**Hand-over after the customer visit: solar buildable robot kit**

The customer sells building toys for children of eight and up. It wants a solar powered robot kit whose one set of parts makes 21 models, one at a time. We start with the model for the box front: a small wheeled robot crane with a face. It will sell 100,000 kits a year.

**What it must do**
- Drive itself across a level table or patio on sunlight alone, rated 1.5 V and 0.12 W, no faster than 0.3 m/s.
- Still drive when the sun stands only 30° above the horizon.
- Carry 10 g on its hook without tipping. A child raises and lowers the load by hand, over at least 30 mm, and it stays where it is left.
- Stand a 10 N finger against the end of travel of anything set by hand. Parts may come apart, but may not break.
- Come apart and go together again without tools. No joint that the child opens may ask more than 30 N.

**Limits**
- Folded for the shelf: 170 mm long, 80 mm wide, 95 mm high.
- 120 g at most, without batteries.
- Dry use, indoors and in the garden.
- Toy safety to EN 71-1.

**What it must fit**
- The customer's 1.5 V AAA pack, for cloudy days. Its lead ends in a two-pole JST PH plug (2 mm pitch). A child must not be able to connect sun and battery together.
- The customer's accessories, which have 3 mm round pegs.

**The maker**
A toy moulder with hand assembly lines. It has no two-colour moulding machines, and its lines have no room for glue that must cure.

# The design

## What 0.12 W has to move

At 1.5 V the supply gives 80 mA. A small brushed motor takes about 30 mA to turn itself. The other 50 mA, at 1.1 mN m per ampere, leave 0.055 mN m. Unloaded, the motor runs at 12,000 rpm. Rolling a 90 g toy with 10 g on its hook takes about 0.9 mN m at the wheels (estimate, to be tested). The gearing therefore decides whether the toy moves.

The other loads are 0.1 N on the hook and a 10 N finger on the jib, neck, head and switch. The finger sizes the structure.

## Gearing: slow enough, and strong enough

With 40 mm wheels, 0.3 m/s is 143 rpm, so the ratio must be at least 84.

| Option | Result |
|---|---|
| Three 3:1 stages and a 1.5:1 side pair, 40.5:1 | 0.62 m/s, too fast |
| One worm stage of 84:1 | an 84-tooth wheel of module 0.5 is 42 mm across; the body is 35.5 mm high |
| **Four 3:1 stages and a 1.5:1 side pair, 121.5:1** | 99 rpm, 0.21 m/s |

At 60% efficiency the wheels get 0.055 × 121.5 × 0.6 = 4.0 mN m, over four times the need. The internal stages have 10 and 30 teeth of module 0.5 on 10 mm centres, 9.95 mm at the output gear. Three identical double gears turn on 1.5 mm steel pins.

## Getting the drive out of a closed box

| Option | Result |
|---|---|
| Last gear on the rear axle, inside | other models could take drive only from that axle |
| **Output shaft through both sides, open pinions driving gears on the rear axle** | any model can use either side; the gearbox stays shut |

The shafts are 2.5 mm hexagons, so wheels and gears slip on without tools. The side gears have 12 and 18 teeth, both multiples of six, so left and right stay in time however a child fits them. The output gear has its own journal in the right shell and stays in mesh when its shaft is pulled out. In the sun the open teeth push with only 4 mN m / 8.1 mm = 0.5 N. The AAA pack gives about 0.3 A into a held wheel: (0.3 − 0.03) × 1.1 × 121.5 × 0.6 = 22 mN m, or 2.7 N, which sizes the gears.

Hub caps snap into grooves near the axle ends and come off at about 15 N.

## Catching a low sun

A panel of 36 × 27.5 mm gives 0.12 W at about 12% efficiency.

| Option | With the sun at 30° |
|---|---|
| Panel flat on the roof | half the current, 40 mA; 10 mA after the motor's own need gives 0.8 mN m: it stalls |
| **Panel in the top of a tilting head** | with the sun ahead or behind, at worst 30° off square, 69 mA, 3.1 mN m before haze |

One pivot could tip the head one way only, because it folds flat on the neck cover. A 29.6 mm link with two pivots lets the panel face from 30° backward to 40° forward. The neck must be up before the head tilts. For a sun abeam, the panel lies only 0.2 mm below the head's rim. At 3 mm below, the rim would throw a shadow of 3 / tan 30° = 5.2 mm, about 4 mm of it on the panel; at 0.2 mm the shadow is 0.35 mm, nearly all of it in the gap beside the panel. The motor must be one with the same torque per ampere that turns itself on 20 mA: with the panel flat, 0.02 × 1.1 × 121.5 × 0.6 = 1.6 mN m then reach the wheels before haze, to be tested. Its can may be larger, and the body must then make room for it.

## Joints that stay where they are put

Jib, neck and head are each held by an O-ring of 1.2 mm cord, squeezed by about a quarter. The rubber takes up wear, and nothing needs tightening. Estimates, to be tested:

| Joint | Needs | Friction | At the loosest fit |
|---|---|---|---|
| Jib | 4.7 mN m | 19 | 10 |
| Neck | 4.5 mN m | 15 | 6 |
| Head | 1.3 mN m | 15 | 6 |

## The crane and its plug

The jib is 36 mm between pins and swings from 14.5° below level to 55.5° above. The hook rises 36 × (sin 55.5° + sin 14.5°) = 38.7 mm.

The strut plugs into a square socket in the nose. With the jib raised, a 10 N finger square to its tip acts 68 mm from the socket, which makes 680 N mm. The 5.9 mm plug sees 680 / (5.9³/6) = 20 MPa, which ABS bears. A 3.9 mm plug would see 69 MPa and break. Beyond its solid part the plug splits into two barbed prongs that let go at about 20 N.

## Pieces, materials, processes

At 100,000 kits a year, moulds suit every plastic piece. Without two-colour machines, each colour is a piece of its own.

| Pieces | Material | Process and what it asks |
|---|---|---|
| Body shells, neck cover, neck link, head, brow, eyes and rings, wheels, strut, jib rails, spool, hook | ABS | injection moulded, with draft; slides where nose, roof, belly or slots need them |
| Gears, axle bushes, hub caps, neck feet, jib pins and collars | acetal | injection moulded; gears pin-gated on a face, never on a tooth |
| Axles, output shaft | steel C10C, nickel plated | cut from drawn hexagon wire, grooved |
| Switch board | FR4 | etched, soldered |
| Panel pad | foam | die-cut tape, nothing to cure |

Acetal runs in ABS at the shaft bearings: 4.8 mm journals in 5 mm bores. The body splits along its middle plane, so both shells pull along the shafts and the mould forms all bearings and pin seats directly.

Bought: motor, panel, steel pins, O-rings, five screws, slide switch, connectors, leads, fuse, capacitor.

## One socket for sun or battery

A JST PH socket stands in the slope of the tail. Panel and AAA pack use the same socket, so only one can be connected. The switch beside it stops the toy on either supply, and a 0.5 A resettable fuse protects the pack. Fuse and capacitor are not drawn on the board yet.

The panel's two 0.8 mm leads are squeezed to 0.6 mm in the head's seam, so a pull does not reach the panel's pads. They then hang in a free bow to the tail, 65 mm long where the raised head asks about 60. The motor's leads lie in two forks, clear of the gears. Legs under the board are clipped to 0.7 mm, because the output gear runs below.

## Assembly and service

1. Stand the motor, board, pins and gears in the right shell, where each has its own seat.
2. Close the left shell and drive three screws.
3. Dress one end of each shaft, push it through and dress the other end.
4. Fit panel and brow to the head's top half, lay the eyes in its base and close it with two screws.
5. Join the neck through its cover, snap the cover on the roof, latch on the head and plug in the panel.
6. Build the crane and plug it into the nose.

Children undo steps 3, 5 and 6, except the pressed neck pins. The gearbox opens with a screwdriver for repair.

## Check against the brief

| Target | Verdict |
|---|---|
| 21 models | to be tested: only the crane is laid out; sockets, pegs and a tail fork are provided for the rest |
| 1.5 V, 0.12 W, up to 0.3 m/s | met by calculation: 0.21 m/s unloaded |
| Sun at 30° | met by calculation with the sun ahead or behind: 69 mA where 41 are needed, so haze may take 40%; **missed** with it abeam, where tilting does not help |
| 10 g without tipping | to be tested; tipping estimated at about 25 g |
| Lift 30 mm | met: 38.7 mm |
| Load stays put | to be tested; at the loosest fit the jib has 10 against 4.7 mN m. The neck has less margin, 6 against 4.5 |
| 10 N finger, no breakage | met by calculation at the jib's stops, at most 25 MPa; **missed** at the switch's lever; the rest to be tested, see below |
| 30 N to take apart | to be tested; the highest estimate is 25 N, at the neck cover |
| 170 × 80 × 95 mm | met: 144 long (about 155 with the lead's bow), 72.4 over the caps, 85.3 to the brow |
| 120 g | met: 90 g estimated |
| AAA pack, never both supplies | met at the socket; **missed** on the crane, which has no holder for the pack. It needs one that clips on by 3 mm pegs; its place and the effect on tipping have to be worked out with the customer's pack |
| 3 mm pegs | met by size: 13 sockets on the left side, 10 on the right, 3.0 mm wide at the floor and 3.1 mm at the mouth; on the crane the wheels stand in front of some. Their grip is to be tested with the customer's pegs |
| Dry use, indoors and in the garden | not shown for the garden: the ABS and the acetal need UV-stabilised grades, and the sun's heat and grit in the open gears are to be tested; the gearbox is not sealed |
| EN 71-1 | to be tested; if the open side gears can pinch a finger, they need a guard |

The finger loads three stops hardest. At the jib, play may put it all on one rail. Stops that bear on 1.3 mm would then see about 50 MPa, more than ABS likes. These bear on 2.6 mm, outward from the pin, on a strut head 12.8 mm across; one rail alone sees at most 50 / 2 = 25 MPa. At the neck, a finger at the upper pivot presses the raised link on its stop with 10 × 29.6 / 7.7 = 38 N, and farther out on the head with more, which may unsnap the cover. The brief allows that, as long as nothing breaks. At the switch, a finger on the end of the 4 mm lever makes 10 × 4 / (1.5³/6) = 71 MPa, and moist nylon bears only about 45. The lever must be shorter, or the shells must guard it.

You will not yet find the new motor, the pack holder or the change at the switch in the model below. All three hold up its release.

design.py (build123d, millimetres) builds the pieces and their assembly, and ends with product, the parts list, where each made piece names the folder of its shop programs. Its other words: bodies: what moves as one, the first standing still; joins: how the copies of a body hold; joints: a tree, each at 0 in the pose drawn; holds_by: the pair that keeps a setting, or hand, or load; stops: copies that meet at the end of a range; couples: gears, screws, belts and cables; rolls: how it runs on the floor; cables: drawn only; order: each copy with the way it comes from, and how far; show: about six seconds of the product at work; along: threaded on before the wire is fixed; carries: the load of its use; yearly: how many are made in a year; spec: the ratings, loads, sizes and flows of such a product; drives: what moves each axis; tools: tool points with their payload. Part 1 of 2:

FILE: design.py
"""21-in-1 solar robot kit, built as the crane. The hook points to -x; the left side is -y."""
from math import acos, atan2, cos, degrees, hypot, pi, radians, sin, sqrt, tan

from build123d import *


# ---- Moulding and fits
DRAFT, FINE_DRAFT = 1, 0.6
PRESS, SLIP, RUN = 0.05, 0.1, 0.2  # press fit, slip fit and running fit, on the diameter
LEAD, BARB = 0.3, 0.45  # lead-in chamfer, and the height of the barbs
PEG_D = 3  # the kit's pegs, pins and sockets

# ---- Wheels and axles
WHEEL_D, WHEEL_W, WHEEL_Y, WHEELBASE = 40, 8.5, 25, 46  # WHEEL_Y: inner face
TYRE_R, RIM_R, WEB, LUGS, HUB_D = 19.3, 17.6, 1.6, 30, 7.6
WHEEL_ANGLE = 101  # where the spoke bar points
AXLE_Z = WHEEL_D / 2
FRONT_AXLE, REAR_AXLE = (0, AXLE_Z), (WHEELBASE, AXLE_Z)
HEX, AXLE_L, OUTPUT_L = 2.5, 66, 50  # shafts of drawn hexagon wire
GROOVE_D, GROOVE_W, AXLE_LAND, OUTPUT_LAND, SHAFT_CHAMFER = 1.7, 1.1, 5.6, 1, 0.5  # a snap groove near each end, and the land beyond it
JAW_D, BEAD, BEAD_LAND, BEAD_HOLD, BEAD_LEAD = 4.6, 0.4, 0.2, 0.25, 0.55  # jaws that snap into it: their beads and the runs of the two ramps
BEARING_D, BEARING_L, FLOAT = 5, 3.5, 0.2  # plain bearings and their end float
CAP_D, CAP_H = 6.6, 2.7
CAP_SEAT_D, CAP_JAW_L, INNER_HUB_L = 5.5, 6.9, 5  # the wheel's seat for the cap, the cap's jaws, and the hub on the wheel's back
CAP_RELIEF = (0.2, 1.5)  # depth and length of the taper on the cap's jaws, which keeps their tips off the seat as they spread
CAP_PILOT_L = WHEEL_Y + WHEEL_W - AXLE_L / 2

# ---- Body
BODY_Y, BODY_TOP, BELLY, WALL, EDGE = 16, 48, 12.5, 1.6, 1.4
BODY_OUTLINE = [(4.5, BODY_TOP), (-4.5, 40.5), (-4.5, 26), (-1.5, BELLY), (22, BELLY), (59, 23.5), (59, 41), (50, BODY_TOP)]
AXLE_TUBE_R, NOSE_TUBE_R = 4.2, 2.8
NOSE_SOCKET, RING_SOCKET, TOP_SOCKET = (-2.5, 27.5), (9.7, 29), (6.2, 40.6)
SCREWS = [(7.5, 17), (36.5, 22.8), TOP_SOCKET]  # behind sockets of the left side
SOCKETS = [NOSE_SOCKET, RING_SOCKET, *SCREWS, (-1, 36.5), (13.3, 39.6), (20.5, 37), (27.3, 32.7), (18.5, 33.3), (29.5, 26.5), (55, 38.3), (53.5, 27.5)]
SOCKET_DEPTH, SOCKET_BOSS_R, BOSS_Y = 4.4, 2.5, 10.5
RIB_Y, RIB_W, RIB_H, RIB_END, BAND_Y, BAND_Z = (6.2, 9.4), 1.2, 0.7, 39, 4, 31.5
POST, POST_D, POST_H = (4.3, 8), 3.4, 5.4  # x, y of the posts before the neck
BELLY_PEG, BELLY_PEG_H = (POST[0], 5.5), 3
COVER_PEG, COVER_PEG_H = (32.5, 7), 4  # x, y of the two pegs on the roof
NOTCH_DEPTH, NOTCH_Z, NOTCH_HOLD = 0.5, (0.8, 2.3), 0.3  # the notch in each, for the neck cover's finger, and the run of its ramp
PLUG, PLUG_X, PLUG_Z, FRAME = 6, -7.4, 26, 8.8
STAY_X, CATCH_X, MOUTH = (2.8, 4.4), (10.6, 11.8), 0.6  # the ribs that carry the plug's end and catch its barbs, and its lead-in
BELLY_PANEL, BELLY_PANEL_Y, BELLY_BOSS, BELLY_HOLE = (8, 21), 4.5, (15, 6.5), (33, 3)  # ends of the panel; x and size of boss and hole
BELLY_BARS, BELLY_DISC_D, RELIEF = (27.5, 30, 36, 38.5), 13, 0.5  # cross bars beside the hole, the disc under the rear axle, and their height
TAIL_LUG, TAIL_LUG_R, TAIL_LUG_Y, TAIL_LUG_T = (63, 34), 3.5, 2.5, 2.2  # fork for the neck of the upright builds
SCREW_Y, SCREW_HOLE, PILOT_D, SPIGOT_D, SPIGOT_H = 5.4, 2.4, 1.8, 4.4, 3.6  # the spigots meet before any pin does
LEAD_GUIDES, GUIDE_Y, GUIDE_SLIT = [((17.5, 28), 0), ((32.8, 43.3), 90)], 4.5, (1.5, 3.5)  # forks that grip the motor's leads


def toward(point, distance, angle):
    return point[0] + distance * cos(radians(angle)), point[1] + distance * sin(radians(angle))


# ---- Gearing, from the rear axle back to the motor
# Both side gears have a multiple of six teeth, so left and right stand in line on the hexagons however they are put on.
SIDE_MODULE, SIDE_PINION, AXLE_GEAR, SIDE_SHIFT, SIDE_FACE = 0.9, 12, 18, 0.25, 7.8
MODULE, PINION, WHEEL, SHIFT, FACE, PINION_FACE, MOTOR_PINION_FACE = 0.5, 10, 30, 0.3, 2, 4.5, 3.5
SIDE_CENTRES, CENTRES = SIDE_MODULE * (SIDE_PINION + AXLE_GEAR) / 2, MODULE * (PINION + WHEEL) / 2
TO_OUTPUT, TO_GEAR_3, TO_GEAR_2, TO_GEAR_1, TO_MOTOR = 89, 151, 183, 242, 250  # lines of centres
OUTPUT = toward(REAR_AXLE, SIDE_CENTRES, TO_OUTPUT)
GEAR_3 = toward(OUTPUT, CENTRES - SLIP / 2, TO_GEAR_3)  # the journals' play opens this mesh again
GEAR_2 = toward(GEAR_3, CENTRES, TO_GEAR_2)
GEAR_1 = toward(GEAR_2, CENTRES, TO_GEAR_1)
MOTOR = toward(GEAR_1, CENTRES, TO_MOTOR)
GEARS, GEAR_Y, OUTPUT_Y = (GEAR_1, GEAR_2, GEAR_3), (-8.5, -5.5, -2.5), 0  # left faces of the wheels
OUTPUT_FACE, STUB = 4, 0.9  # STUB: addendum of the pinions and side gears, in modules
OUTPUT_BEARING_Y, OUTPUT_JOURNAL_L, OUTPUT_GRIP = 9.3, 3, 6  # the right bearing reaches in to carry the output gear too; the length of its hexagon
OUTPUT_STUD, STUD_D = toward(OUTPUT, 4.6, 0), 2.4  # keeps the output gear off the last double gear
GATE_R, GATES, GATE_DIMPLE = 5, 3, (1.6, 0.3)  # the wheels are gated on their webs
GEAR_PIN_D, GEAR_PIN_L, GEAR_BOSS_D = 1.5, 12, 3.5
GEAR_PIN_Y = [y + (FACE + PINION_FACE - GEAR_PIN_L) / 2 for y in GEAR_Y]
RATIO = AXLE_GEAR / SIDE_PINION * (WHEEL / PINION) ** 4
CAN_D, CAN_FLATS, CAN_L, CAN_Y, MOTOR_SHAFT_D, MOTOR_SHAFT_L, MOTOR_RPM = 10, 8, 15, -5.2, 1, 4.3, 12000
TERMINAL_X, TERMINAL_L, CRADLE, MOTOR_KNURL_D = 3, 1.2, 1.2, 1.07

# ---- Neck
COVER_FRONT, COVER_REAR, COVER_Y, COVER_BEVEL, COVER_H, COVER_WALL = 6.5, 47.5, 13, (4, 3.5), 14.5, 1.5
FRONT_SLOT_Z, FRONT_SLOT = 12, (9, 1.6)
FOOT_FRONT, FOOT_BACK, FOOT_W, FOOT_FLOOR, FOOT_DEPTH, FOOT_GRIP, POCKET_WALL = 5.6, 3.6, 14, 3.7, 6, 3, 1.2
LATCH_W, LATCH_T, LATCH_TOP = 4.2, 1.1, 5.8
NECK_PIVOT = (COVER_REAR - COVER_WALL - SLIP - FOOT_BACK, BODY_TOP + FOOT_DEPTH)
HEAD_PIVOT, NECK_LIFT, HEAD_TILT = (16, 67.5), 30, 70
LINK_L = hypot(HEAD_PIVOT[0] - NECK_PIVOT[0], HEAD_PIVOT[1] - NECK_PIVOT[1])
LINK_ANGLE = degrees(atan2(HEAD_PIVOT[1] - NECK_PIVOT[1], HEAD_PIVOT[0] - NECK_PIVOT[0]))
LINK_W, LINK_T, LINK_EYE_D, CHEEK = 6, 4, 7, 2.7
NECK_PIN_D, NECK_PIN_L = 2, 12
RING_CORD, NECK_RING_D, NECK_GLAND_DEPTH = 1.2, 2.5, 0.8  # O-rings give the hand-set joints their friction
FINGER_W, FINGER_T, LATCH_GAP = 4.4, 1.6, (6, 16)  # the cover's snap fingers, and its gap for the head's latches

# ---- Switch board, inside the body under the slope of its tail; x runs down that slope
TAIL_SLOPE = degrees(atan2(BODY_OUTLINE[-1][1] - BODY_OUTLINE[-2][1], BODY_OUTLINE[-2][0] - BODY_OUTLINE[-1][0]))
BOARD, BOARD_T, BOARD_CORNER, BOARD_DEPTH, RAIL_LIP = (11, 20.4), 1, 1, 4, 0.8  # BOARD_DEPTH: from the slope's face to the board's underside
BOARD_AT = toward([(a + b) / 2 for a, b in zip(*BODY_OUTLINE[-2:])], -BOARD_DEPTH, 90 - TAIL_SLOPE)
SWITCH_AT, SWITCH_SIZE, SWITCH_THROW, LEVER, LEVER_H = (1.2, -2.3), (3.7, 8.6, 3.5), 2, 1.5, 4  # SS-12D00
LEG, LEG_PITCH, LEG_HOLE, LEG_STUB = (0.3, 0.5), 2.54, 0.8, 0.7  # its three legs; all legs on the board are clipped to the stub, as the output gear runs under them
SUPPLY_AT, SUPPLY_SIZE, SUPPLY_PITCH, SUPPLY_PLUG_H = (SWITCH_AT[0], 5.7), (4.5, 5.9, 6), 2, 8  # JST PH, two poles
MOTOR_SOCKET, PITCH, JACK_H, JACK_PLUG_H = (-2.9, 6.7), 1.25, 4.2, 5.4  # Molex PicoBlade, two poles, under the board
WIRE_D, TUB_HOLE, TUB_HOLE_SIZE, LEAD_NOTCH = 0.8, (33, 7.5), (6.5, 8), (1.6, 2)  # the panel's plug drops through the hole; its lead lies in the notch
LEAD_GRIP = 0.6  # the base's tongue squeezes the lead to this in the notch

# ---- Head; heights from the plane of the eyes, in which its two shells meet
HEAD_Z, EYE_Y, FACE_X, HEAD_WALL = 73, 12, -4, 1.5
BARREL = [(-1.5, 9.4), (22, 9.4), (53, 6.3)]  # x and radius along each barrel
BEZEL_R, BLOCK_FRONT, BLOCK_REAR, DECK_Y, DECK_H, CHIN_Y, CHIN_REAR = 9.3, -2, 43.5, 18.3, 10, 12.5, 35
HEAD_DEPTH = HEAD_Z - BODY_TOP - COVER_H
SCOOP, SCOOP_R = [(2, 21.7), (21.5, 20.4), (41, 20)], 7  # x and y along the floor of the groove in each flank, and its radius
PANEL_X, PANEL, PANEL_TOP, WINDOW = 21, (36, 27.5, 2.5), 9.8, (36.5, 28)  # PANEL_TOP: just below the deck, whose rim would shade it from a low sun
PAD_X, PAD, PAD_CORNER, TUB_WALL = 16.5, (23, 23, 1), 1, 1.3
TUB_FLOOR, ROOM_FRONT, ROOM_TOP = PANEL_TOP - PANEL[2] - PAD[2], 1.7, 8
HEAD_SCREWS, HEAD_SCREW_Z, HEAD_BOSS_Z = [(4.6, 0), (37.5, 0)], -5.3, -3.8
EYE_RING_D, IRIS_D = 14.6, 10.4
EYE_FLANGE_D, EYE_SEAT_X, EYE_FLANGE_T, EYE_KEY = 16, -2.8, 1.1, 1.6
BROW_X, BROW_T = -5, 3
BROW_TAB, BROW_TAB_Z, BROW_WALL, BLADE = (2.6, 3.6, 3.5), 3.4, 1.2, (1, 3)  # its tab, and the blade that locks it
BROW_OUTLINE = [(0, 6.2), (7.6, 12.3), (14, 11.4), (14, 9.3), (12.6, 9.6), (8.2, 9.7), (2.3, 4.8), (2.1, 1), (0, 1)]

# ---- Crane
ELBOW, STRUT_SLOPE, STRUT_W, STRUT_T, STRUT_HEAD_R = (-32.5, 47), 50, 9, 10.2, 6.4
STRUT_FOOT_Z = 25.2
PRONG_T, PRONG_HOLD = 1.2, 0.3
STRUT_L = (ELBOW[1] - STRUT_FOOT_Z) / sin(radians(STRUT_SLOPE))
JIB_L, JIB_ANGLE, JIB_DOWN, JIB_UP = 36, 174.5, 20, 50
JIB_TIP = toward(ELBOW, JIB_L, JIB_ANGLE)
RAIL_W, RAIL_T, RAIL_Y, RECESS_W = 8, 3.5, STRUT_T / 2, 4.4
STOP_R, STOP_HALF, STOP_H = (3.7, 6.6), 20, 1.4  # the jib's stop, a sector that bears as far out as the strut's head reaches
PIN_HEAD_D, PIN_HEAD_H, PIN_HOLE_D = 6.4, 4, 3.4
PIN_D, PIN_BORE, PIN_KEY, PIN_FLOOR = 3.6, 1.8, (2, 5.6, 1.2), 1.2  # PIN_FLOOR: of the pin's head and of its collar
PIN_SLOT, PIN_NECK_D, PIN_HOLD, PIN_TIP = (1.2, 9), 2.8, 0.25, 2  # its split end and neck, the run of its barbs' ramp and their length
JIB_RING_D, JIB_GLAND = 3, (5.3, 1.6)
SPOOL_D = 9.8
HOOK_ANGLE, HOOK_EYE_D, HOOK_EYE_W, HOOK_BORE = -7, 13.6, 9.6, 10.3
BLOCK_DROP, BLOCK_D, BLOCK_W, HOOK_DROP, HOOK_R, HOOK_WIRE = 14.2, 12.8, 7, 28.3, 4.1, 3.6


# ---- Shared outlines
def gear_outline(module, teeth, shift, addendum=STUB):
    """Involute teeth of 20 degrees, with a tooth on +x."""
    pressure, pitch_r = radians(20), module * teeth / 2
    base_r, root_r, tip_r = pitch_r * cos(pressure), pitch_r + module * (shift - 1.25), pitch_r + module * (shift + addendum)
    thickness = module * (pi / 2 + 2 * shift * tan(pressure) - 0.09)

    def half(r):
        roll = acos(min(base_r / r, 1))
        return degrees(thickness / (2 * pitch_r) + tan(pressure) - pressure - tan(roll) + roll)

    start_r = max(base_r, root_r + 0.1 * module)
    radii = (start_r, (start_r + tip_r) / 2, tip_r)
    with BuildSketch() as outline:
        with BuildLine():
            for k in range(teeth):
                at, after = k * 360 / teeth, (k + 1) * 360 / teeth
                rising, falling = ([toward((0, 0), r, at + side * half(r)) for r in radii] for side in (-1, 1))
                Line(toward((0, 0), root_r, at - half(start_r)), rising[0])
                ThreePointArc(*rising)
                Line(rising[2], falling[2])
                ThreePointArc(*falling)
                Polyline(falling[0], toward((0, 0), root_r, at + half(start_r)), toward((0, 0), root_r, after - half(start_r)))
        make_face()
    return outline.sketch


def hexagon(flats):
    with BuildSketch() as outline:
        RegularPolygon(flats / 2, 6, major_radius=False)
    return outline.sketch


def can_outline(grow=0):
    """The motor's can, its flats facing y."""
    with BuildSketch() as outline:
        Circle(CAN_D / 2 + grow)
        Rectangle(2 * CAN_D, CAN_FLATS + 2 * grow, mode=Mode.INTERSECT)
    return outline.sketch


def body_outline(grow=0):
    with BuildSketch() as outline:
        Polygon(*BODY_OUTLINE, align=None)
        fillet(outline.vertices(), 3.5)
        if grow:
            offset(amount=grow)
    return outline.sketch


def cover_outline(inset=0):
    bevel_x, bevel_y = COVER_FRONT + COVER_BEVEL[0], COVER_Y - COVER_BEVEL[1]
    with BuildSketch() as outline:
        Polygon((COVER_FRONT, -bevel_y), (bevel_x, -COVER_Y), (COVER_REAR, -COVER_Y), (COVER_REAR, COVER_Y), (bevel_x, COVER_Y), (COVER_FRONT, bevel_y), align=None)
        if inset:
            offset(amount=-inset, kind=Kind.INTERSECTION)
        fillet(outline.vertices(), 0.6 if inset else 1)
    return outline.sketch


def left(depth):
    """The side plane that lies so far to the left; it faces left."""
    return Plane.XZ.offset(depth)


def barrel(inset=0, start=None):
    """One barrel of the head along x, or the room in it."""
    (x0, r0), (x1, r1), (x2, r2) = BARREL
    x0 = x0 if start is None else start
    with BuildPart() as part:
        with BuildSketch() as section:
            with BuildLine():
                ThreePointArc((x0, r0 - inset), (x1, r1 - inset), (x2 - inset, r2 - inset))
                Polyline((x2 - inset, r2 - inset), (x2 - inset + 0.4, 0), (x0, 0), (x0, r0 - inset))
            make_face()
            fillet(section.vertices().filter_by(lambda v: v.X > x1 and v.Y > 1), 2.4 - inset)
        revolve(axis=Axis.X)
    return part.part


def flank(side, inset):
    """Plan of all that lies outside the floor of that side's groove, moved in by inset."""
    floor = [(x, side * (y - inset)) for x, y in SCOOP]
    with BuildSketch() as plan:
        with BuildLine():
            ThreePointArc(*floor)
            Polyline(floor[-1], (floor[-1][0], side * 40), (floor[0][0], side * 40), floor[0])
        make_face()
    return plan.sketch


def scoop():
    """The tool of the long groove in the head's right flank."""
    with BuildPart() as groove:
        with BuildLine() as floor:
            ThreePointArc(*SCOOP)
        with BuildSketch(Plane(floor.line @ 0, x_dir=(0, 0, 1), z_dir=floor.line % 0)):
            Circle(SCOOP_R, align=(Align.CENTER, Align.MAX))
        sweep(path=floor.line)
    return groove.part


def head_skin():
    """The outside of the whole head: two barrels with their bezels, the deck and the chin."""
    with BuildPart() as bezel:
        with BuildSketch() as section:
            Polygon((FACE_X, 0), (BARREL[0][0] + 1, 0), (BARREL[0][0] + 1, BEZEL_R - 0.6), (BARREL[0][0] - 0.4, BEZEL_R), (FACE_X, BEZEL_R), align=None)
            fillet(section.vertices().group_by(Axis.X)[0].sort_by(Axis.Y)[-1], 0.9)
        revolve(axis=Axis.X)
    tube, groove = barrel(), scoop()
    with BuildPart() as head:
        with BuildSketch() as deck:
            with Locations(((BLOCK_FRONT + BLOCK_REAR) / 2, 0)):
                Rectangle(BLOCK_REAR - BLOCK_FRONT, 2 * DECK_Y)
            fillet(deck.vertices().group_by(Axis.X)[0], 5)
            fillet(deck.vertices().group_by(Axis.X)[-1], 1.2)
        extrude(amount=DECK_H, taper=DRAFT)
        fillet(head.edges().group_by(Axis.Z)[-1], 0.6)
        with BuildSketch(Plane.XZ):
            Polygon((BLOCK_FRONT, 0), (BLOCK_FRONT + 0.4, 2 - HEAD_DEPTH), (BLOCK_FRONT + 2, -HEAD_DEPTH), (CHIN_REAR, -HEAD_DEPTH),
                    (BLOCK_REAR - 0.3, -5), (BLOCK_REAR, 0), align=None)
        extrude(amount=CHIN_Y, both=True)
        with Locations((0, -EYE_Y), (0, EYE_Y)):
            add(tube)
            add(bezel.part)
        add(groove, mode=Mode.SUBTRACT)
        mirror(groove, about=Plane.XZ, mode=Mode.SUBTRACT)
    return head.part


def tub(wall):
    """The recess for the panel, or with a wall its outside."""
    with BuildPart() as recess:
        with BuildSketch(Plane.XY.offset(DECK_H if wall else PANEL_TOP)):
            with Locations((PANEL_X, 0)):
                Rectangle(WINDOW[0] + 2 * wall, WINDOW[1] + 2 * wall)
        extrude(amount=TUB_FLOOR - wall - (DECK_H if wall else PANEL_TOP), taper=FINE_DRAFT)
        if not wall:
            extrude(recess.faces().sort_by(Axis.Z)[-1], amount=DECK_H - PANEL_TOP, taper=-15)
    return recess.part


def head_room():
    """The inside of the whole head, with the grooves that hold the eyes and their rings"""
    front = ROOM_FRONT
    with BuildPart() as seat:
        with BuildSketch():
            bore, groove, back = EYE_RING_D / 2 + SLIP, EYE_FLANGE_D / 2 + SLIP, EYE_SEAT_X + 2 * EYE_FLANGE_T + SLIP
            Polygon((FACE_X - 1, 0), (front + 1, 0), (front + 1, 6.5), (back, 6.5), (back, groove), (EYE_SEAT_X - SLIP, groove),
                    (EYE_SEAT_X - SLIP, bore), (FACE_X - 1, bore), align=None)
        revolve(axis=Axis.X)
    tube, flanks, recess = barrel(HEAD_WALL, front), [flank(side, 1.3) for side in (-1, 1)], tub(TUB_WALL)
    with BuildPart() as room:
        with Locations((0, -EYE_Y), (0, EYE_Y)):
            add(tube)
        for plan in flanks:
            extrude(plan, amount=7, both=True, taper=-2, mode=Mode.SUBTRACT)
        with Locations((PANEL_X, 0, ROOM_TOP - 0.5)):
            Box(70, 50, 5, align=(Align.CENTER, Align.CENTER, Align.MIN), mode=Mode.SUBTRACT)
        with BuildSketch():
            with Locations(((front - 0.1 + BLOCK_REAR - HEAD_WALL) / 2, 0)):
                Rectangle(BLOCK_REAR - HEAD_WALL - front + 0.1, 2 * (DECK_Y - HEAD_WALL))
        extrude(amount=ROOM_TOP, taper=FINE_DRAFT)
        with BuildSketch(Plane.XZ):
            Polygon((front - 0.1, 0), (front + 0.2, HEAD_WALL - HEAD_DEPTH), (CHIN_REAR - 0.5, HEAD_WALL - HEAD_DEPTH),
                    (BLOCK_REAR - HEAD_WALL - 0.3, -4.2), (BLOCK_REAR - HEAD_WALL, 0), align=None)
        extrude(amount=CHIN_Y - 2, both=True)
        with Locations((0, -EYE_Y), (0, EYE_Y)):
            add(seat.part)
        add(recess, mode=Mode.SUBTRACT)
    return room.part


# ---- Body
def cover_peg():
    """A left peg for the neck cover, notched on its outer side. z = 0 is the body's top."""
    r, (low, high) = PEG_D / 2, NOTCH_Z
    with BuildPart() as peg:
        with Locations((0, 0, -1)):
            Cylinder(r, COVER_PEG_H + 1, align=(Align.CENTER, Align.CENTER, Align.MIN))
        chamfer(peg.edges().group_by(Axis.Z)[-1], LEAD)
        with BuildSketch(Plane.YZ):
            Polygon((-r - NOTCH_DEPTH, low - NOTCH_DEPTH), (NOTCH_DEPTH - r, low), (NOTCH_DEPTH - r, high), (-r - NOTCH_DEPTH, high + 2 * NOTCH_HOLD), align=None)
        extrude(amount=r, both=True, mode=Mode.SUBTRACT)
    return peg.part


def belly_disc():
    """Half of the raised disc under the rear axle."""
    outline = body_outline(RELIEF)
    with BuildPart() as disc:
        with BuildSketch(left(0)):
            add(outline)
        extrude(amount=BELLY_DISC_D, taper=FINE_DRAFT)
        with Locations((WHEELBASE, 0, AXLE_Z)):
            Cylinder(BELLY_DISC_D / 2, BELLY_DISC_D / 2, mode=Mode.INTERSECT)
    return disc.part


def board_rails():
    """Two rails under the tail's slope, whose grooves take the switch board's edges"""
    place, mid_wall, edge = Location(BOARD_AT, -TAIL_SLOPE), body_outline(0.3 - WALL), BOARD[0] / 2
    with BuildPart() as rails:
        with BuildSketch(left(0)):
            with Locations(place):
                with Locations((edge - RAIL_LIP, -1.2)):
                    Rectangle(8, 8, align=Align.MIN)
                with Locations((RAIL_LIP - edge, -1.2)):
                    Rectangle(RAIL_LIP + 1.3, 8, align=(Align.MAX, Align.MIN))
            add(mid_wall, mode=Mode.INTERSECT)
        extrude(amount=BODY_Y - WALL + 0.1, taper=-FINE_DRAFT)
        for depth, end, taper in ((BOARD[1] / 2 + SLIP, 0, -FINE_DRAFT), (1.5, 0, -12)):
            with BuildSketch(left(depth)):
                with Locations(place * Pos(0, BOARD_T / 2)):
                    Rectangle(BOARD[0] + SLIP, BOARD_T + SLIP)
            extrude(amount=end - depth, taper=taper, mode=Mode.SUBTRACT)
    return rails.part


def tail_slot(right):
    """That shell's part of the slot in the tail's slope: the switch stands in the left, the supply socket in the right"""
    (x, y), (width, length, _) = (SUPPLY_AT, SUPPLY_SIZE) if right else (SWITCH_AT, SWITCH_SIZE)
    end = abs(y) + length / 2 + SLIP
    with BuildPart() as slot:
        with BuildSketch(left(end)):
            with Locations(Location(BOARD_AT, -TAIL_SLOPE) * Pos(x, BOARD_DEPTH - WALL / 2)):
                Rectangle(width + RUN, WALL + 1.5)
        extrude(amount=-end, taper=-FINE_DRAFT)
    return slot.part


def body_shell(right):
    """The left shell; with right, the same outside with the right shell's inside, mirrored."""
    inner = BODY_Y - WALL
    outline, hollow, mid_wall, ribs, relief = (body_outline(grow) for grow in (0, -WALL, 0.3 - WALL, RIB_H, RELIEF))
    can, cradle, shelf, peg = can_outline(SLIP / 2), can_outline(CRADLE), can_outline(-1.2), cover_peg()
    disc, rails, slot = belly_disc(), board_rails(), tail_slot(right)
    motor_place = Location(MOTOR, TO_MOTOR - 90)
    sockets = [at for at in SOCKETS if not (right and at in SCREWS)]
    with BuildPart() as shell:
        with BuildSketch(left(0)):
            add(outline)
        extrude(amount=BODY_Y, taper=FINE_DRAFT)
        chamfer(shell.faces().sort_by(Axis.Y)[0].edges(), EDGE)
        # cross tubes round the axles and the nose socket
        with BuildSketch(left(0)):
            with Locations(FRONT_AXLE, REAR_AXLE):
                Circle(AXLE_TUBE_R)
            with Locations(NOSE_SOCKET):
                Circle(NOSE_TUBE_R)
        extrude(amount=BODY_Y, taper=FINE_DRAFT)
        # ribs down the nose and along the belly, and the raised band on the nose
        for y in RIB_Y:
            with BuildSketch(left(y - RIB_W / 2)):
                add(ribs)
                Polygon((-10, 0), (RIB_END, 0), (RIB_END, AXLE_Z), (POST[0], AXLE_Z), (POST[0], BODY_TOP - 0.8), (-10, BODY_TOP - 0.8), align=None, mode=Mode.INTERSECT)
            extrude(amount=RIB_W)
        with BuildSketch(left(0)):
            with BuildLine():
                ThreePointArc((-5.8, BAND_Z), (-4.6, 42), (POST[0], BODY_TOP + 1.2))
                Polyline((POST[0], BODY_TOP + 1.2), (POST[0], BAND_Z), (-5.8, BAND_Z))
            make_face()
        extrude(amount=BAND_Y, taper=2)
        # raised panel and round boss on the belly
        with BuildSketch(Plane.XY.offset(BELLY + 0.2)):
            with Locations((sum(BELLY_PANEL) / 2, 0)):
                Rectangle(BELLY_PANEL[1] - BELLY_PANEL[0], BELLY_PANEL_Y, align=(Align.CENTER, Align.MAX))
        extrude(amount=-0.6)
        with Locations((BELLY_BOSS[0], 0, BELLY)):
            Cylinder(BELLY_BOSS[1] / 2, 1, align=(Align.CENTER, Align.CENTER, Align.MAX))
        split(bisect_by=Plane.XZ, keep=Keep.TOP)
        # cross bars and disc on the rising part of the belly
        with BuildSketch(left(0)):
            with Locations([(x, BELLY) for x in BELLY_BARS]):
                Rectangle(RIB_W, AXLE_Z - BELLY, align=(Align.CENTER, Align.MIN))
            add(relief, mode=Mode.INTERSECT)
        extrude(amount=BELLY_PANEL_Y)
        add(disc)
        # one cheek of the fork on the tail
        with BuildSketch(left(TAIL_LUG_Y)):
            with Locations(TAIL_LUG):
                Circle(TAIL_LUG_R)
                Rectangle(TAIL_LUG_R + 1.5, 2 * TAIL_LUG_R, align=(Align.MAX, Align.CENTER))
                Circle(PEG_D / 2, mode=Mode.SUBTRACT)
        extrude(amount=TAIL_LUG_T, taper=DRAFT)
        # the room
        with BuildSketch(left(0)):
            add(hollow)
        extrude(amount=inner, taper=FINE_DRAFT, mode=Mode.SUBTRACT)
        with BuildSketch(left(0)):
            with Locations(FRONT_AXLE, REAR_AXLE):
                Circle(AXLE_TUBE_R - 1.4)
        extrude(amount=inner, taper=FINE_DRAFT, mode=Mode.SUBTRACT)
        # square socket for the strut: the frame, and inside two ribs on a web
        with BuildSketch(left(0)):
            for (start, end), height in ((STAY_X, PLUG + 4), (CATCH_X, PLUG + 2.4), ((-3.6, CATCH_X[0] + 0.5), 1.2)):
                with Locations((start, PLUG_Z)):
                    Rectangle(end - start, height, align=(Align.MIN, Align.CENTER))
        extrude(amount=inner + 0.1, taper=-FINE_DRAFT)
        with Locations((PLUG_X, 0, PLUG_Z)):
            Box(4.4, FRAME / 2, FRAME, align=(Align.MIN, Align.MAX, Align.CENTER))
            Box(CATCH_X[1] - PLUG_X + 0.5, PLUG, PLUG, align=(Align.MIN, Align.CENTER, Align.CENTER), mode=Mode.SUBTRACT)
        with BuildSketch(Plane.YZ.offset(PLUG_X + MOUTH)):
            with Locations((0, PLUG_Z)):
                Rectangle(PLUG, PLUG)
        extrude(amount=-MOUTH, taper=-40, mode=Mode.SUBTRACT)
        # posts and pegs
        with Locations((POST[0], -POST[1], BODY_TOP - 1.2)):
            Cylinder(POST_D / 2, POST_H + 1.2, align=(Align.CENTER, Align.CENTER, Align.MIN))
        chamfer(shell.edges().group_by(Axis.Z)[-1], LEAD)
        with Locations((COVER_PEG[0], -COVER_PEG[1], BODY_TOP)):
            add(peg)
        with Locations((BELLY_PEG[0], -BELLY_PEG[1], BELLY + 1)):
            Cylinder(PEG_D / 2, BELLY_PEG_H + 1, align=(Align.CENTER, Align.CENTER, Align.MAX))
        chamfer(shell.edges().group_by(Axis.Z)[0], LEAD)
        add(rails)
        add(slot, mode=Mode.SUBTRACT)
        with Locations((BELLY_HOLE[0], 0, BELLY)):
            Box(BELLY_HOLE[1], BELLY_HOLE[1], 2 * (AXLE_Z - BELLY), mode=Mode.SUBTRACT)
        # side sockets
        with BuildSketch(left(BOSS_Y)):
            with Locations(sockets):
                Circle(SOCKET_BOSS_R)
        extrude(amount=inner - BOSS_Y + 0.1, taper=-FINE_DRAFT)
        with BuildSketch(left(BODY_Y)):
            with Locations(RING_SOCKET):
                Circle(2.7)
        extrude(amount=0.6)
        # bearings
        with BuildSketch(left(BODY_Y - BEARING_L)):
            with Locations(FRONT_AXLE, REAR_AXLE, OUTPUT):
                Circle(BEARING_D / 2 + 1.2)
        extrude(amount=BEARING_L - WALL + 0.1, taper=-DRAFT)
        # webs that tie the lower screw bosses to the belly
        with BuildSketch(left(0)):
            with Locations(SCREWS[:2]):
                Rectangle(1.4, 10, align=(Align.CENTER, Align.MAX))
            add(mid_wall, mode=Mode.INTERSECT)
        extrude(amount=inner + 0.1, taper=-FINE_DRAFT)
        # bosses for the gear pins
        for at, y, pin_y in zip(GEARS, GEAR_Y, GEAR_PIN_Y):
            tip, floor = (y + FACE + PINION_FACE + FLOAT, pin_y + GEAR_PIN_L + FLOAT) if right else (FLOAT - y, -pin_y)
            with BuildSketch(left(tip)):
                with Locations(at):
                    Circle(GEAR_BOSS_D / 2)
            extrude(amount=inner - tip + 0.1, taper=-FINE_DRAFT)
            with Locations(Plane.ZX.offset(-tip).location * Pos(at[::-1])):
                CounterSinkHole((GEAR_PIN_D + SLIP / 2) / 2, GEAR_PIN_D / 2 + BARB, floor - tip, 90)
        if right:
            # cradle for the motor, with its lead-in and the slit for its leads
            seat = CAN_Y + CAN_L + SLIP
            with BuildSketch(left(0)):
                with Locations(motor_place):
                    add(cradle)
            extrude(amount=inner + 0.1, taper=-DRAFT)
            for depth, taper in ((seat, -FINE_DRAFT), (1.5, -15)):
                with BuildSketch(left(depth)):
                    with Locations(motor_place):
                        add(can)
                extrude(amount=-depth, taper=taper, mode=Mode.SUBTRACT)
            with BuildSketch(left(inner)):
                with Locations(motor_place):
                    add(shelf)
                    with Locations((0, -CAN_FLATS / 2)):
                        Rectangle(2.4, 4)
            extrude(amount=-inner, taper=-FINE_DRAFT, mode=Mode.SUBTRACT)
            # forks that keep the leads under the gears while the body is closed
            for at, angle in LEAD_GUIDES:
                with BuildSketch(left(GUIDE_Y)):
                    with Locations(Location(at, angle)):
                        Rectangle(GUIDE_SLIT[0] + 2.4, 1.2)
                extrude(amount=inner - GUIDE_Y + 0.1, taper=-FINE_DRAFT)
                for depth, taper in ((GUIDE_SLIT[1], 0), (0.6, -30)):
                    with BuildSketch(left(GUIDE_Y + depth)):
                        with Locations(Location(at, angle)):
                            Rectangle(GUIDE_SLIT[0], 1.6)
                    extrude(amount=-depth, taper=taper, mode=Mode.SUBTRACT)
            # the inner part of the output shaft's bearing, in which the output gear stands
            with BuildSketch(left(OUTPUT_BEARING_Y)):
                with Locations(OUTPUT):
                    Circle(BEARING_D / 2 + 1.1)
            extrude(amount=BODY_Y - BEARING_L - OUTPUT_BEARING_Y, taper=-DRAFT)
            for depth, taper in ((BODY_Y - BEARING_L, -FINE_DRAFT), (OUTPUT_BEARING_Y + LEAD, -45)):
                with BuildSketch(left(depth)):
                    with Locations(OUTPUT):
                        Circle(BEARING_D / 2)
                extrude(amount=OUTPUT_BEARING_Y - depth, taper=taper, mode=Mode.SUBTRACT)
            # screw wells
            with BuildSketch(left(0)):
                with Locations(SCREWS):
                    Circle(3.4)
            extrude(amount=inner + 0.1, taper=-DRAFT)
            with BuildSketch(left(SCREW_Y)):
                with Locations(SCREWS):
                    Circle(2.3)
            extrude(amount=BODY_Y - SCREW_Y, taper=-FINE_DRAFT, mode=Mode.SUBTRACT)
            with BuildSketch(left(0)):
                with Locations(SCREWS):
                    Circle((SPIGOT_D + SLIP) / 2)
            extrude(amount=SPIGOT_H, taper=2, mode=Mode.SUBTRACT)
            with Locations([Plane.ZX.location * Pos(z, x) for x, z in SCREWS]):
                CounterSinkHole(SCREW_HOLE / 2, (SPIGOT_D + SLIP) / 2 + LEAD, SCREW_Y, 90)
        else:
            # collar round the motor's nose, with its lead-in; it is open toward the first gear
            with BuildSketch(left(-CAN_Y - 2.5)):
                with Locations(motor_place):
                    add(cradle)
                    with Locations((0, 4)):
                        Rectangle(2 * CAN_D, 12, mode=Mode.INTERSECT)
            extrude(amount=inner + CAN_Y + 2.6, taper=-FINE_DRAFT)
            for depth, length, taper in ((-CAN_Y, 2.5, -FINE_DRAFT), (-CAN_Y - 1.3, 1.2, -25)):
                with BuildSketch(left(depth)):
                    with Locations(motor_place):
                        add(can)
                extrude(amount=-length, taper=taper, mode=Mode.SUBTRACT)
            with BuildSketch(left(inner)):
                with Locations(MOTOR):
                    Circle(3.6)
            extrude(amount=-inner - CAN_Y, taper=-FINE_DRAFT, mode=Mode.SUBTRACT)
            # one stud sets the output gear's end float; another, beyond the motor pinion's end, keeps it on its shaft
            with BuildSketch(left(FLOAT - OUTPUT_Y)):
                with Locations(OUTPUT_STUD):
                    Circle(STUD_D / 2)
            extrude(amount=inner + OUTPUT_Y, taper=-DRAFT)
            with BuildSketch(left(MOTOR_SHAFT_L - CAN_Y + 0.5)):
                with Locations(MOTOR):
                    Circle(0.9)
            extrude(amount=inner + CAN_Y - MOTOR_SHAFT_L, taper=-DRAFT)
            # screw bosses, whose ends locate the right shell
            with BuildSketch(left(0)):
                with Locations(SCREWS):
                    Circle(SPIGOT_D / 2)
            extrude(amount=inner + 0.1, taper=-FINE_DRAFT)
            with Locations([Plane.ZX.location * Pos(z, x) for x, z in SCREWS]):
                Cone(SPIGOT_D / 2, SPIGOT_D / 2 - 0.25, SPIGOT_H, align=(Align.CENTER, Align.CENTER, Align.MIN))
            with BuildSketch(left(-SPIGOT_H)):
                with Locations(SCREWS):
                    Circle(PILOT_D / 2)
            extrude(amount=BOSS_Y + SPIGOT_H, taper=FINE_DRAFT, mode=Mode.SUBTRACT)
        with BuildSketch(left(BODY_Y - SOCKET_DEPTH)):
            with Locations(sockets):
                Circle(PEG_D / 2)
        extrude(amount=SOCKET_DEPTH + 1, taper=-FINE_DRAFT, mode=Mode.SUBTRACT)
        for depth, taper in ((BEARING_L, -FINE_DRAFT), (LEAD, -45)):
            with BuildSketch(left(BODY_Y - depth)):
                with Locations(FRONT_AXLE, REAR_AXLE, OUTPUT):
                    Circle(BEARING_D / 2)
            extrude(amount=depth, taper=taper, mode=Mode.SUBTRACT)
        if right:
            mirror(about=Plane.XZ, mode=Mode.REPLACE)
    return shell.part


def make_left_shell():
    return body_shell(right=False)


def make_right_shell():
    return body_shell(right=True)


# ---- Drive
def make_motor_can():
    can = can_outline()
    with BuildPart() as motor:
        extrude(can, amount=-CAN_L)
        Cylinder(2, 0.5, align=(Align.CENTER, Align.CENTER, Align.MIN))
        with Locations((-TERMINAL_X, 0, -CAN_L), (TERMINAL_X, 0, -CAN_L)):
            Box(0.3, 1.2, TERMINAL_L, align=(Align.CENTER, Align.CENTER, Align.MAX))
        with Locations((0, 0, 0.5)):
            Hole(MOTOR_SHAFT_D / 2 + 0.02, CAN_L - 1)
    return motor.part


def make_motor_rotor():
    with BuildPart() as rotor:
        with Locations((0, 0, MOTOR_SHAFT_L)):
            Cylinder(MOTOR_SHAFT_D / 2, MOTOR_SHAFT_L + CAN_L - 1.6, align=(Align.CENTER, Align.CENTER, Align.MAX))
        chamfer(rotor.edges().group_by(Axis.Z)[-1], 0.15)
        # straight knurl
        with Locations((0, 0, MOTOR_SHAFT_L - 0.5)), PolarLocations(MOTOR_KNURL_D / 2 - 0.05, 10):
            Box(0.1, 0.15, MOTOR_PINION_FACE - 0.8, align=(Align.CENTER, Align.CENTER, Align.MAX))
    return rotor.part


def make_motor_pinion():
    teeth = gear_outline(MODULE, PINION, SHIFT)
    with BuildPart() as pinion:
        extrude(teeth, amount=MOTOR_PINION_FACE)
        with Locations(Plane.XY.rotated((180, 0, 0))):
            CounterSinkHole((MOTOR_SHAFT_D - 0.02) / 2, MOTOR_SHAFT_D / 2 + LEAD, MOTOR_PINION_FACE, 90)
    return pinion.part


def make_double_gear():
    wheel, pinion = gear_outline(MODULE, WHEEL, -SHIFT, 1), gear_outline(MODULE, PINION, SHIFT)
    with BuildPart() as gear:
        extrude(wheel, amount=FACE)
        extrude(pinion, amount=FACE + PINION_FACE)
        with Locations(Plane.XY.rotated((180, 0, 0))):
            CounterSinkHole((GEAR_PIN_D + SLIP) / 2, (GEAR_PIN_D + SLIP) / 2 + LEAD, FACE + PINION_FACE, 90)
    return gear.part


def hexagon_bore(length):
    """A hole that slips over the hexagon, from z = 0 upward, led in from below."""
    section = hexagon(HEX + SLIP)
    with BuildPart() as bore:
        extrude(section, amount=length)
        Cone(HEX / 2 + 0.5, HEX / 2 - 0.1, 0.6, align=(Align.CENTER, Align.CENTER, Align.MIN))
    return bore.part


def make_output_gear():
    """Its journal stands in the right bearing, so it stays in mesh when the shaft is out."""
    shoulder = OUTPUT_BEARING_Y - FLOAT - OUTPUT_Y
    length = shoulder + OUTPUT_JOURNAL_L
    wheel, bore = gear_outline(MODULE, WHEEL, -SHIFT, 1), hexagon_bore(OUTPUT_GRIP)
    with BuildPart() as gear:
        extrude(wheel, amount=OUTPUT_FACE)
        with BuildSketch(Plane.XZ):
            r = (BEARING_D - RUN) / 2
            Polygon((0, OUTPUT_FACE), (3.2, OUTPUT_FACE), (3.1, shoulder), (r, shoulder), (r - 0.03, length - RUN), (r - RUN, length), (0, length), align=None)
        revolve()
        add(bore, mode=Mode.SUBTRACT)
        with BuildSketch(Plane.XY.offset(OUTPUT_GRIP)):
            Circle(HEX / sqrt(3) + SLIP)
        extrude(amount=length - OUTPUT_GRIP, taper=-FINE_DRAFT, mode=Mode.SUBTRACT)
        # the gates' scars lie in dimples, because this face runs on the left shell's stud
        with BuildSketch():
            with PolarLocations(GATE_R, GATES):
                Circle(GATE_DIMPLE[0] / 2)
        extrude(amount=GATE_DIMPLE[1], taper=20, mode=Mode.SUBTRACT)
    return gear.part


def hexagon_shaft(length, land):
    """Chamfered at both ends, with a snap groove behind each land."""
    section, corner = hexagon(HEX), HEX / sqrt(3) + 0.01
    end = [(0, 0), (corner - SHAFT_CHAMFER, 0), (corner, SHAFT_CHAMFER), (corner, land), (GROOVE_D / 2, land), (GROOVE_D / 2, land + GROOVE_W), (corner, land + GROOVE_W)]
    with BuildPart() as shaft:
        with BuildSketch(Plane.XZ):
            Polygon(*end, *[(r, length - z) for r, z in end[::-1]], align=None)
        revolve()
        extrude(section, amount=length, mode=Mode.INTERSECT)
    return shaft.part


def make_axle():
    return hexagon_shaft(AXLE_L, AXLE_LAND)


def make_output_shaft():
    return hexagon_shaft(OUTPUT_L, OUTPUT_LAND)


def shaft_jaws(length, bead_z, ramps, bead_w):
    """Two springy jaws from z = 0 upward that lie on the hexagon's flats; a bead on each starts at bead_z.
    They spread 0.35 at under 2% of strain, go on with about 5 N and come off with about 15 N"""
    flat, crest = (HEX + SLIP) / 2, bead_z + ramps[0]
    end = crest + BEAD_LAND + ramps[1]
    with BuildPart() as jaws:
        with BuildSketch():
            Circle(JAW_D / 2)
        extrude(amount=length, taper=FINE_DRAFT)
        with BuildSketch(Plane.YZ):
            Polygon((0, 0), (flat, 0), (flat, bead_z), (flat - BEAD, crest), (flat - BEAD, crest + BEAD_LAND), (flat, end), (flat + (length - end) / 2, length), (0, length), align=None)
            mirror(about=Plane.YZ)
        extrude(amount=JAW_D, both=True, mode=Mode.SUBTRACT)
        if bead_w < JAW_D:
            with Locations([(side * (bead_w + JAW_D) / 2, 0, length / 2) for side in (-1, 1)]):
                Box(JAW_D, 2 * flat, length, mode=Mode.SUBTRACT)
    return jaws.part


def journal_hub(d, length, hexagon_end):
    """A hub from the body's side at z = 0 outward, with the journal that runs in the shell."""
    bore = hexagon_bore(hexagon_end + BEARING_L)
    with BuildPart() as hub:
        with BuildSketch():
            Circle((BEARING_D - RUN) / 2)
        extrude(amount=-BEARING_L, taper=FINE_DRAFT)
        chamfer(hub.edges().group_by(Axis.Z)[0], LEAD)
        with BuildSketch():
            Circle(d / 2)
        extrude(amount=length, taper=FINE_DRAFT)
        with Locations((0, 0, -BEARING_L)):
            add(bore, mode=Mode.SUBTRACT)
    return hub.part


HUB_L = WHEEL_Y - INNER_HUB_L - BODY_Y - FLOAT
TEETH_Z, PINION_WEB = 0.4, 1.2  # the hub's shoulder stands this proud of the teeth
PINION_BEAD_Z = OUTPUT_L / 2 - OUTPUT_LAND - BODY_Y - FLOAT - BEAD_HOLD - BEAD_LAND - BEAD_LEAD
PINION_ROOM_R, GEAR_ROOM_R = 3.3, 5.3  # coring of the side gears


def make_axle_bush():
    return journal_hub(6.6, HUB_L, HUB_L)


def make_side_pinion():
    """The hexagon drives it. Its jaws lie slack in the shaft's groove, so it cannot be locked against the body."""
    root = TEETH_Z + PINION_WEB
    teeth, hub = gear_outline(SIDE_MODULE, SIDE_PINION, SIDE_SHIFT), journal_hub(6, root, root)
    jaws = shaft_jaws(SIDE_FACE - PINION_WEB, PINION_BEAD_Z - root, (BEAD_LEAD, BEAD_HOLD), 1.4)
    with BuildPart() as pinion:
        with BuildSketch(Plane.XY.offset(TEETH_Z)):
            add(teeth)
            Circle(2.5, mode=Mode.SUBTRACT)
        extrude(amount=SIDE_FACE)
        with BuildSketch(Plane.XY.offset(root)):
            Circle(PINION_ROOM_R)
        extrude(amount=SIDE_FACE, taper=-FINE_DRAFT, mode=Mode.SUBTRACT)
        add(hub)
        with Locations((0, 0, root)):
            add(jaws)
    return pinion.part


def make_axle_gear():
    teeth, hub = gear_outline(SIDE_MODULE, AXLE_GEAR, -SIDE_SHIFT), journal_hub(6, HUB_L, HUB_L)
    with BuildPart() as gear:
        with BuildSketch(Plane.XY.offset(TEETH_Z)):
            add(teeth)
            Circle(2.5, mode=Mode.SUBTRACT)
        extrude(amount=SIDE_FACE)
        with BuildSketch(Plane.XY.offset(TEETH_Z + WEB)):
            Circle(GEAR_ROOM_R)
        extrude(amount=SIDE_FACE, taper=-DRAFT, mode=Mode.SUBTRACT)
        add(hub)
    return gear.part


def make_wheel():
    middle, bore = WHEEL_W / 2, hexagon_bore(WHEEL_W + INNER_HUB_L)
    web_top = middle + WEB / 2
    with BuildPart() as lug:
        with BuildSketch(Plane.XY.offset(middle)):
            with Locations((WHEEL_D / 2 - 0.9, 0)):
                Rectangle(1.6, 2.5)
        extrude(amount=middle - 0.3, both=True, taper=3)
    with BuildPart() as wheel:
        with BuildSketch(Plane.XZ):
            upper = [(HUB_D / 2 - 0.1, middle), (HUB_D / 2, WEB / 2), (RIM_R - 0.2, WEB / 2), (RIM_R, middle),
                     (TYRE_R - 0.5, middle), (TYRE_R - 0.1, middle - 0.4), (TYRE_R, 0.6), (WHEEL_D / 2, 0.5)]
            Polygon((0, 0), *[(r, middle - h) for r, h in upper], *[(r, middle + h) for r, h in upper[::-1]], (0, WHEEL_W), align=None)
        revolve()
        with PolarLocations(0, LUGS):
            add(lug.part)
        # relief: a cross bar with a round middle on both faces; outside, the raised spoke, the round pad and two sunk fields
        with BuildSketch(Plane.XY.offset(middle)):
            Circle(8)
            Rectangle(2 * RIM_R, 9.6)
            Circle(RIM_R, mode=Mode.INTERSECT)
        extrude(amount=WEB / 2 + 0.3, both=True)
        with BuildSketch(Plane.XY.offset(web_top)):
            with Locations((RIM_R / 2, 0)):
                SlotCenterToCenter(RIM_R, 8.6)
            Circle(RIM_R + 0.1, mode=Mode.INTERSECT)
        extrude(amount=1)
        with BuildSketch(Plane.XY.offset(web_top)):
            with Locations((-12.3, 0)):
                Circle(4.2)
        extrude(amount=0.7)
        with BuildSketch(Plane.XY.offset(web_top)):
            Circle(15.5)
            Rectangle(40, 17, mode=Mode.SUBTRACT)
            Circle(9.6, mode=Mode.SUBTRACT)
            Rectangle(19, 40, mode=Mode.INTERSECT)
        extrude(amount=-0.45, mode=Mode.SUBTRACT)
        # the hub on its back carries the hexagon; in front is room for the cap's jaws to spread
        with BuildSketch():
            Circle(HUB_D / 2 - 0.1)
        extrude(amount=-INNER_HUB_L, taper=5)
        with BuildSketch(Plane.XY.offset(WHEEL_W)):
            Circle(CAP_SEAT_D / 2)
        extrude(amount=-CAP_PILOT_L - CAP_JAW_L - RUN, taper=FINE_DRAFT, mode=Mode.SUBTRACT)
        with Locations((0, 0, WHEEL_W)):
            Cone(CAP_SEAT_D / 2 - LEAD, CAP_SEAT_D / 2 + LEAD, 2 * LEAD, align=(Align.CENTER, Align.CENTER, Align.MAX), mode=Mode.SUBTRACT)
        with Locations((0, 0, -INNER_HUB_L)):
            add(bore, mode=Mode.SUBTRACT)
    return wheel.part


def make_hub_cap():
    """It stops on the axle's end and snaps into its groove; a pull on the wheel takes both off."""
    jaws = shaft_jaws(CAP_JAW_L, AXLE_LAND, (BEAD_HOLD, BEAD_LEAD), JAW_D)
    with BuildPart() as cap:
        with BuildSketch():
            Circle(CAP_D / 2)
        extrude(amount=CAP_H, taper=3)
        fillet(cap.edges().group_by(Axis.Z)[-1], 1)
        with BuildSketch():
            Circle((CAP_SEAT_D - SLIP) / 2)
        extrude(amount=-CAP_PILOT_L, taper=10)
        with Locations((0, 0, CAP_H)):
            Hole(1.2, 0.2)
        with Locations(Location((0, 0, -CAP_PILOT_L), (180, 0, 0))):
            add(jaws)
        # taper on the jaws' tips
        with BuildSketch(Plane.XZ):
            tip_r, tip_z = JAW_D / 2 - CAP_JAW_L * tan(radians(FINE_DRAFT)), -CAP_PILOT_L - CAP_JAW_L
            depth, length = CAP_RELIEF
            Polygon((tip_r - depth, tip_z), (tip_r + depth, tip_z), (tip_r + depth, tip_z + 2 * length), align=None)
        revolve(mode=Mode.SUBTRACT)
    return cap.part


def tapping_screw(d, length, head_d, head_h):
    with BuildPart() as screw:
        with BuildSketch(Plane.XZ):
            Polygon((0, -length), (d / 11, -length), (d / 2, 0.8 * d - length), (d / 2, 0), (head_d / 2, 0), (head_d / 2, 0.58 * head_h), (head_d / 3, head_h), (0, head_h), align=None)
        revolve()
        with BuildSketch(Plane.XY.offset(head_h)):
            Rectangle(d, d / 4)
            Rectangle(d / 4, d)
        extrude(amount=-head_h / 2, mode=Mode.SUBTRACT)
    return screw.part


def make_screw():
    return tapping_screw(2.2, 9.5, 4.2, 1.83)


def make_head_screw():
    return tapping_screw(2.2, 6.5, 4.2, 1.83)


def dowel(d, length):
    with BuildPart() as pin:
        Cylinder(d / 2, length, align=(Align.CENTER, Align.CENTER, Align.MIN))
        chamfer(pin.edges().filter_by(GeomType.CIRCLE), d / 10)
    return pin.part


def make_gear_pin():
    return dowel(GEAR_PIN_D, GEAR_PIN_L)


def make_neck_pin():
    return dowel(NECK_PIN_D, NECK_PIN_L)

def o_ring(bore):
    with BuildPart() as ring:
        Torus((bore + RING_CORD) / 2, RING_CORD / 2)
    return ring.part


def make_neck_ring():
    return o_ring(NECK_RING_D)


def make_jib_ring():
    return o_ring(JIB_RING_D)


# ---- Neck
def cover_notch():
    """The wide notch in the front of the neck cover's rim."""
    with BuildPart() as notch:
        with BuildSketch(Plane.YZ.offset(COVER_FRONT - 1)):
            Trapezoid(13, 3, 80, align=(Align.CENTER, Align.MIN))
        extrude(amount=COVER_WALL + 1.6)
    return notch.part


def peg_way():
    """Round a right peg at the origin: the way down through the neck cover's top that frees the finger's barb"""
    with BuildPart() as way:
        with BuildSketch(Plane.XY.offset(NOTCH_Z[1] - SLIP / 2)):
            Rectangle(PEG_D + SLIP, PEG_D + SLIP)
        extrude(amount=COVER_H, taper=-FINE_DRAFT)
    return way.part


def peg_socket():
    """Round a right peg at the origin: a stiff channel that locates the cover and runs into the wall of the foot's pocket, and a finger that hangs from its ceiling and snaps into the notch.
    The finger bends 0.5 at 0.9% of strain; the two go on with about 8 N and come off with about 25 N"""
    half, top, crest, way = (PEG_D + SLIP) / 2, COVER_H - COVER_WALL + 0.1, NOTCH_Z[1] - SLIP / 2, peg_way()
    tip = PEG_D / 2 - NOTCH_DEPTH + SLIP / 2
    with BuildPart() as socket:
        with BuildSketch(Plane.XY.offset(FLOAT)):
            with Locations((0, 0.2)):
                Rectangle(2 * (half + COVER_WALL), half + POCKET_WALL + 0.2, align=(Align.CENTER, Align.MAX))
        extrude(amount=top - FLOAT, taper=-FINE_DRAFT)
        with BuildSketch(Plane.XY.offset(FLOAT + BARB)):
            Rectangle(2 * half, 2 * half)
        extrude(amount=-2 * BARB, taper=-35, mode=Mode.SUBTRACT)
        with BuildSketch(Plane.XY.offset(FLOAT)):
            with Locations((0, half + SLIP / 2)):
                Rectangle(FINGER_W, FINGER_T, align=(Align.CENTER, Align.MIN))
        extrude(amount=top - FLOAT, taper=-FINE_DRAFT)
        add(way, mode=Mode.SUBTRACT)
        Box(2 * half, 2 * half, crest, align=(Align.CENTER, Align.CENTER, Align.MIN), mode=Mode.SUBTRACT)
        with BuildSketch(Plane.YZ):
            Polygon((half + 0.3, FLOAT + 0.3), (tip, crest - 0.3), (tip, crest), (half + 0.3, crest + (half + 0.3 - tip) * NOTCH_HOLD / NOTCH_DEPTH), align=None)
        extrude(amount=1.2, both=True)
    return socket.part


def cover_openings():
    """The ways through the cover's top: the link's slot, whose rear end stops the link, and the gap for the head's latches"""
    ceiling, lean = COVER_H - COVER_WALL, radians(LINK_ANGLE - NECK_LIFT)

    def stop(z):
        return NECK_PIVOT[0] + LINK_W / 2 / sin(lean) + (z - FOOT_DEPTH) / tan(lean), z

    front, land = HEAD_PIVOT[0] - LINK_W / 2 - 0.5, stop(COVER_H - 0.4)
    with BuildPart() as ways:
        with BuildSketch(Plane.XZ):
            Polygon((front, ceiling - 0.5), stop(ceiling - 0.5), land, (land[0], COVER_H), (front, COVER_H), align=None)
        extrude(amount=LINK_T / 2 + 0.4, both=True)
        with BuildSketch(Plane.XY.offset(COVER_H)):
            with Locations((HEAD_PIVOT[0] + FOOT_FRONT - LATCH_W / 2 + 0.3, 0)):
                RectangleRounded(*LATCH_GAP, 0.6)
        extrude(amount=-COVER_WALL - 0.5)
    return ways.part


COVER_PEG_PLACES = [Location((COVER_PEG[0], side * COVER_PEG[1]), 90 - 90 * side) for side in (-1, 1)]


def make_neck_cover():
    outline, hollow, ways, notch, socket, way = cover_outline(), cover_outline(COVER_WALL), cover_openings(), cover_notch(), peg_socket(), peg_way()
    ceiling, front = COVER_H - COVER_WALL, NECK_PIVOT[0] - FOOT_FRONT - SLIP
    latch_room = FOOT_W + 2 * BARB + 0.6
    with BuildPart() as cover:
        extrude(outline, amount=COVER_H, taper=FINE_DRAFT)
        fillet(cover.edges().group_by(Axis.Z)[-1], 0.6)
        extrude(hollow, amount=ceiling, taper=FINE_DRAFT, mode=Mode.SUBTRACT)
        with Locations(COVER_PEG_PLACES):
            add(way, mode=Mode.SUBTRACT)
            add(socket)
        # pocket that shuts the lower neck foot in against the body's top, with two ribs that hold it down
        with BuildSketch(Plane.XY.offset(FLOAT)):
            with Locations((front - POCKET_WALL, 0)):
                Rectangle(COVER_REAR - 0.8 - front + POCKET_WALL, latch_room + 2 * POCKET_WALL, align=(Align.MIN, Align.CENTER))
        extrude(amount=ceiling, taper=-FINE_DRAFT)
        with BuildSketch():
            with Locations((front, 0)):
                Rectangle(FOOT_FRONT + FOOT_BACK + 2 * SLIP, FOOT_W + 2 * SLIP, align=(Align.MIN, Align.CENTER))
                Rectangle(LATCH_W + 0.8, latch_room, align=(Align.MIN, Align.CENTER))
                Rectangle(2 * POCKET_WALL + 1, LINK_T + 1.1)
        extrude(amount=ceiling, taper=FINE_DRAFT, mode=Mode.SUBTRACT)
        with BuildSketch(Plane.XY.offset(FOOT_DEPTH + LINK_W / 2 + SLIP)):
            with Locations([(NECK_PIVOT[0] - 2, side * (LINK_T / 2 + 1.1)) for side in (-1, 1)]):
                Rectangle(FOOT_BACK + 2.4, 1.1, align=(Align.MIN, Align.CENTER))
        extrude(amount=ceiling - FOOT_DEPTH - LINK_W / 2, taper=-FINE_DRAFT)
        add(ways, mode=Mode.SUBTRACT)
        add(notch, mode=Mode.SUBTRACT)
        with BuildSketch(Plane.YZ.offset(COVER_FRONT - 1)):
            with Locations((0, FRONT_SLOT_Z)):
                Rectangle(*FRONT_SLOT)
        extrude(amount=COVER_WALL + 1.6, mode=Mode.SUBTRACT)
    return cover.part


def make_neck_foot():
    """A fork on a plug, with two latches for the head's floor; each frees at about 4 N, and the fork stops it. The neck pin is pressed through both cheeks"""
    length, middle, plug_top = FOOT_FRONT + FOOT_BACK, (FOOT_BACK - FOOT_FRONT) / 2, FOOT_GRIP - FOOT_DEPTH
    edge, catch = FOOT_W / 2, HEAD_PIVOT[1] - BODY_TOP - COVER_H - HEAD_WALL - SLIP
    with BuildPart() as foot:
        with BuildSketch(Plane.XY.offset(plug_top)):
            with Locations((middle, 0)):
                Rectangle(length, LINK_T + 2 * CHEEK)
        extrude(amount=LINK_W / 2 - plug_top, taper=FINE_DRAFT)
        with BuildSketch(Plane.XY.offset(plug_top)):
            with Locations((middle, 0)):
                Rectangle(length, FOOT_W)
        extrude(amount=-FOOT_GRIP)
        chamfer(foot.edges().group_by(Axis.Z)[0], LEAD)
        with BuildSketch(Plane.YZ.offset(-FOOT_FRONT + 0.15)):
            Polygon((edge - LATCH_T - 0.1, plug_top), (edge, plug_top), (edge - 0.05, catch - 2), (edge + BARB, catch - 0.4), (edge + BARB, catch), (edge - 0.1, catch),
                    (edge - 0.12, LATCH_TOP), (edge - LATCH_T - 0.02, LATCH_TOP), align=None)
            mirror(about=Plane.YZ)
        extrude(amount=LATCH_W - 0.15)
        with BuildSketch(Plane.XY.offset(-FOOT_DEPTH)):
            with Locations((middle, -edge + 3), (middle, edge - 3)):
                Rectangle(length - 2.6, 3.2)
        extrude(amount=FOOT_GRIP - 1.4, taper=DRAFT, mode=Mode.SUBTRACT)
        with BuildSketch(Plane.XY.offset(-FOOT_FLOOR)):
            Rectangle(20, LINK_T)
        extrude(amount=10, taper=-FINE_DRAFT, mode=Mode.SUBTRACT)
        with BuildSketch(Plane.XY.offset(LINK_W / 2 - 1)):
            Rectangle(20, LINK_T)
        extrude(amount=1, taper=-25, mode=Mode.SUBTRACT)
        with Locations(left(LINK_T / 2 + CHEEK)):
            CounterSinkHole((NECK_PIN_D - PRESS) / 2, NECK_PIN_D / 2 + LEAD, LINK_T + 2 * CHEEK, 90)
    return foot.part


def make_neck_link():
    """Each eye turns on a steel pin. An O-ring in its face, squeezed against the fork's cheek, keeps the head where it is set"""
    eyes = (0, 0), (LINK_L, 0)
    with BuildPart() as link:
        with BuildSketch():
            with Locations((LINK_L / 2, 0)):
                Rectangle(LINK_L, LINK_W)
            with Locations(eyes):
                Circle(LINK_EYE_D / 2)
        extrude(amount=LINK_T / 2, both=True)
        with BuildSketch(Plane.XY.offset(LINK_T / 2), Plane.XY.offset(-LINK_T / 2)):
            with Locations((LINK_L / 2, 0)):
                SlotOverall(LINK_L - LINK_EYE_D - 1, 2.2)
        extrude(amount=0.5, both=True, mode=Mode.SUBTRACT)
        with Locations(Plane.XY.offset(LINK_T / 2)), Locations(eyes):
            Hole(NECK_RING_D / 2 + RING_CORD + SLIP, NECK_GLAND_DEPTH)
            with Locations((0, 0, -NECK_GLAND_DEPTH)):
                CounterSinkHole((NECK_PIN_D + SLIP) / 2, NECK_PIN_D / 2 + LEAD, LINK_T, 90)
    return link.part
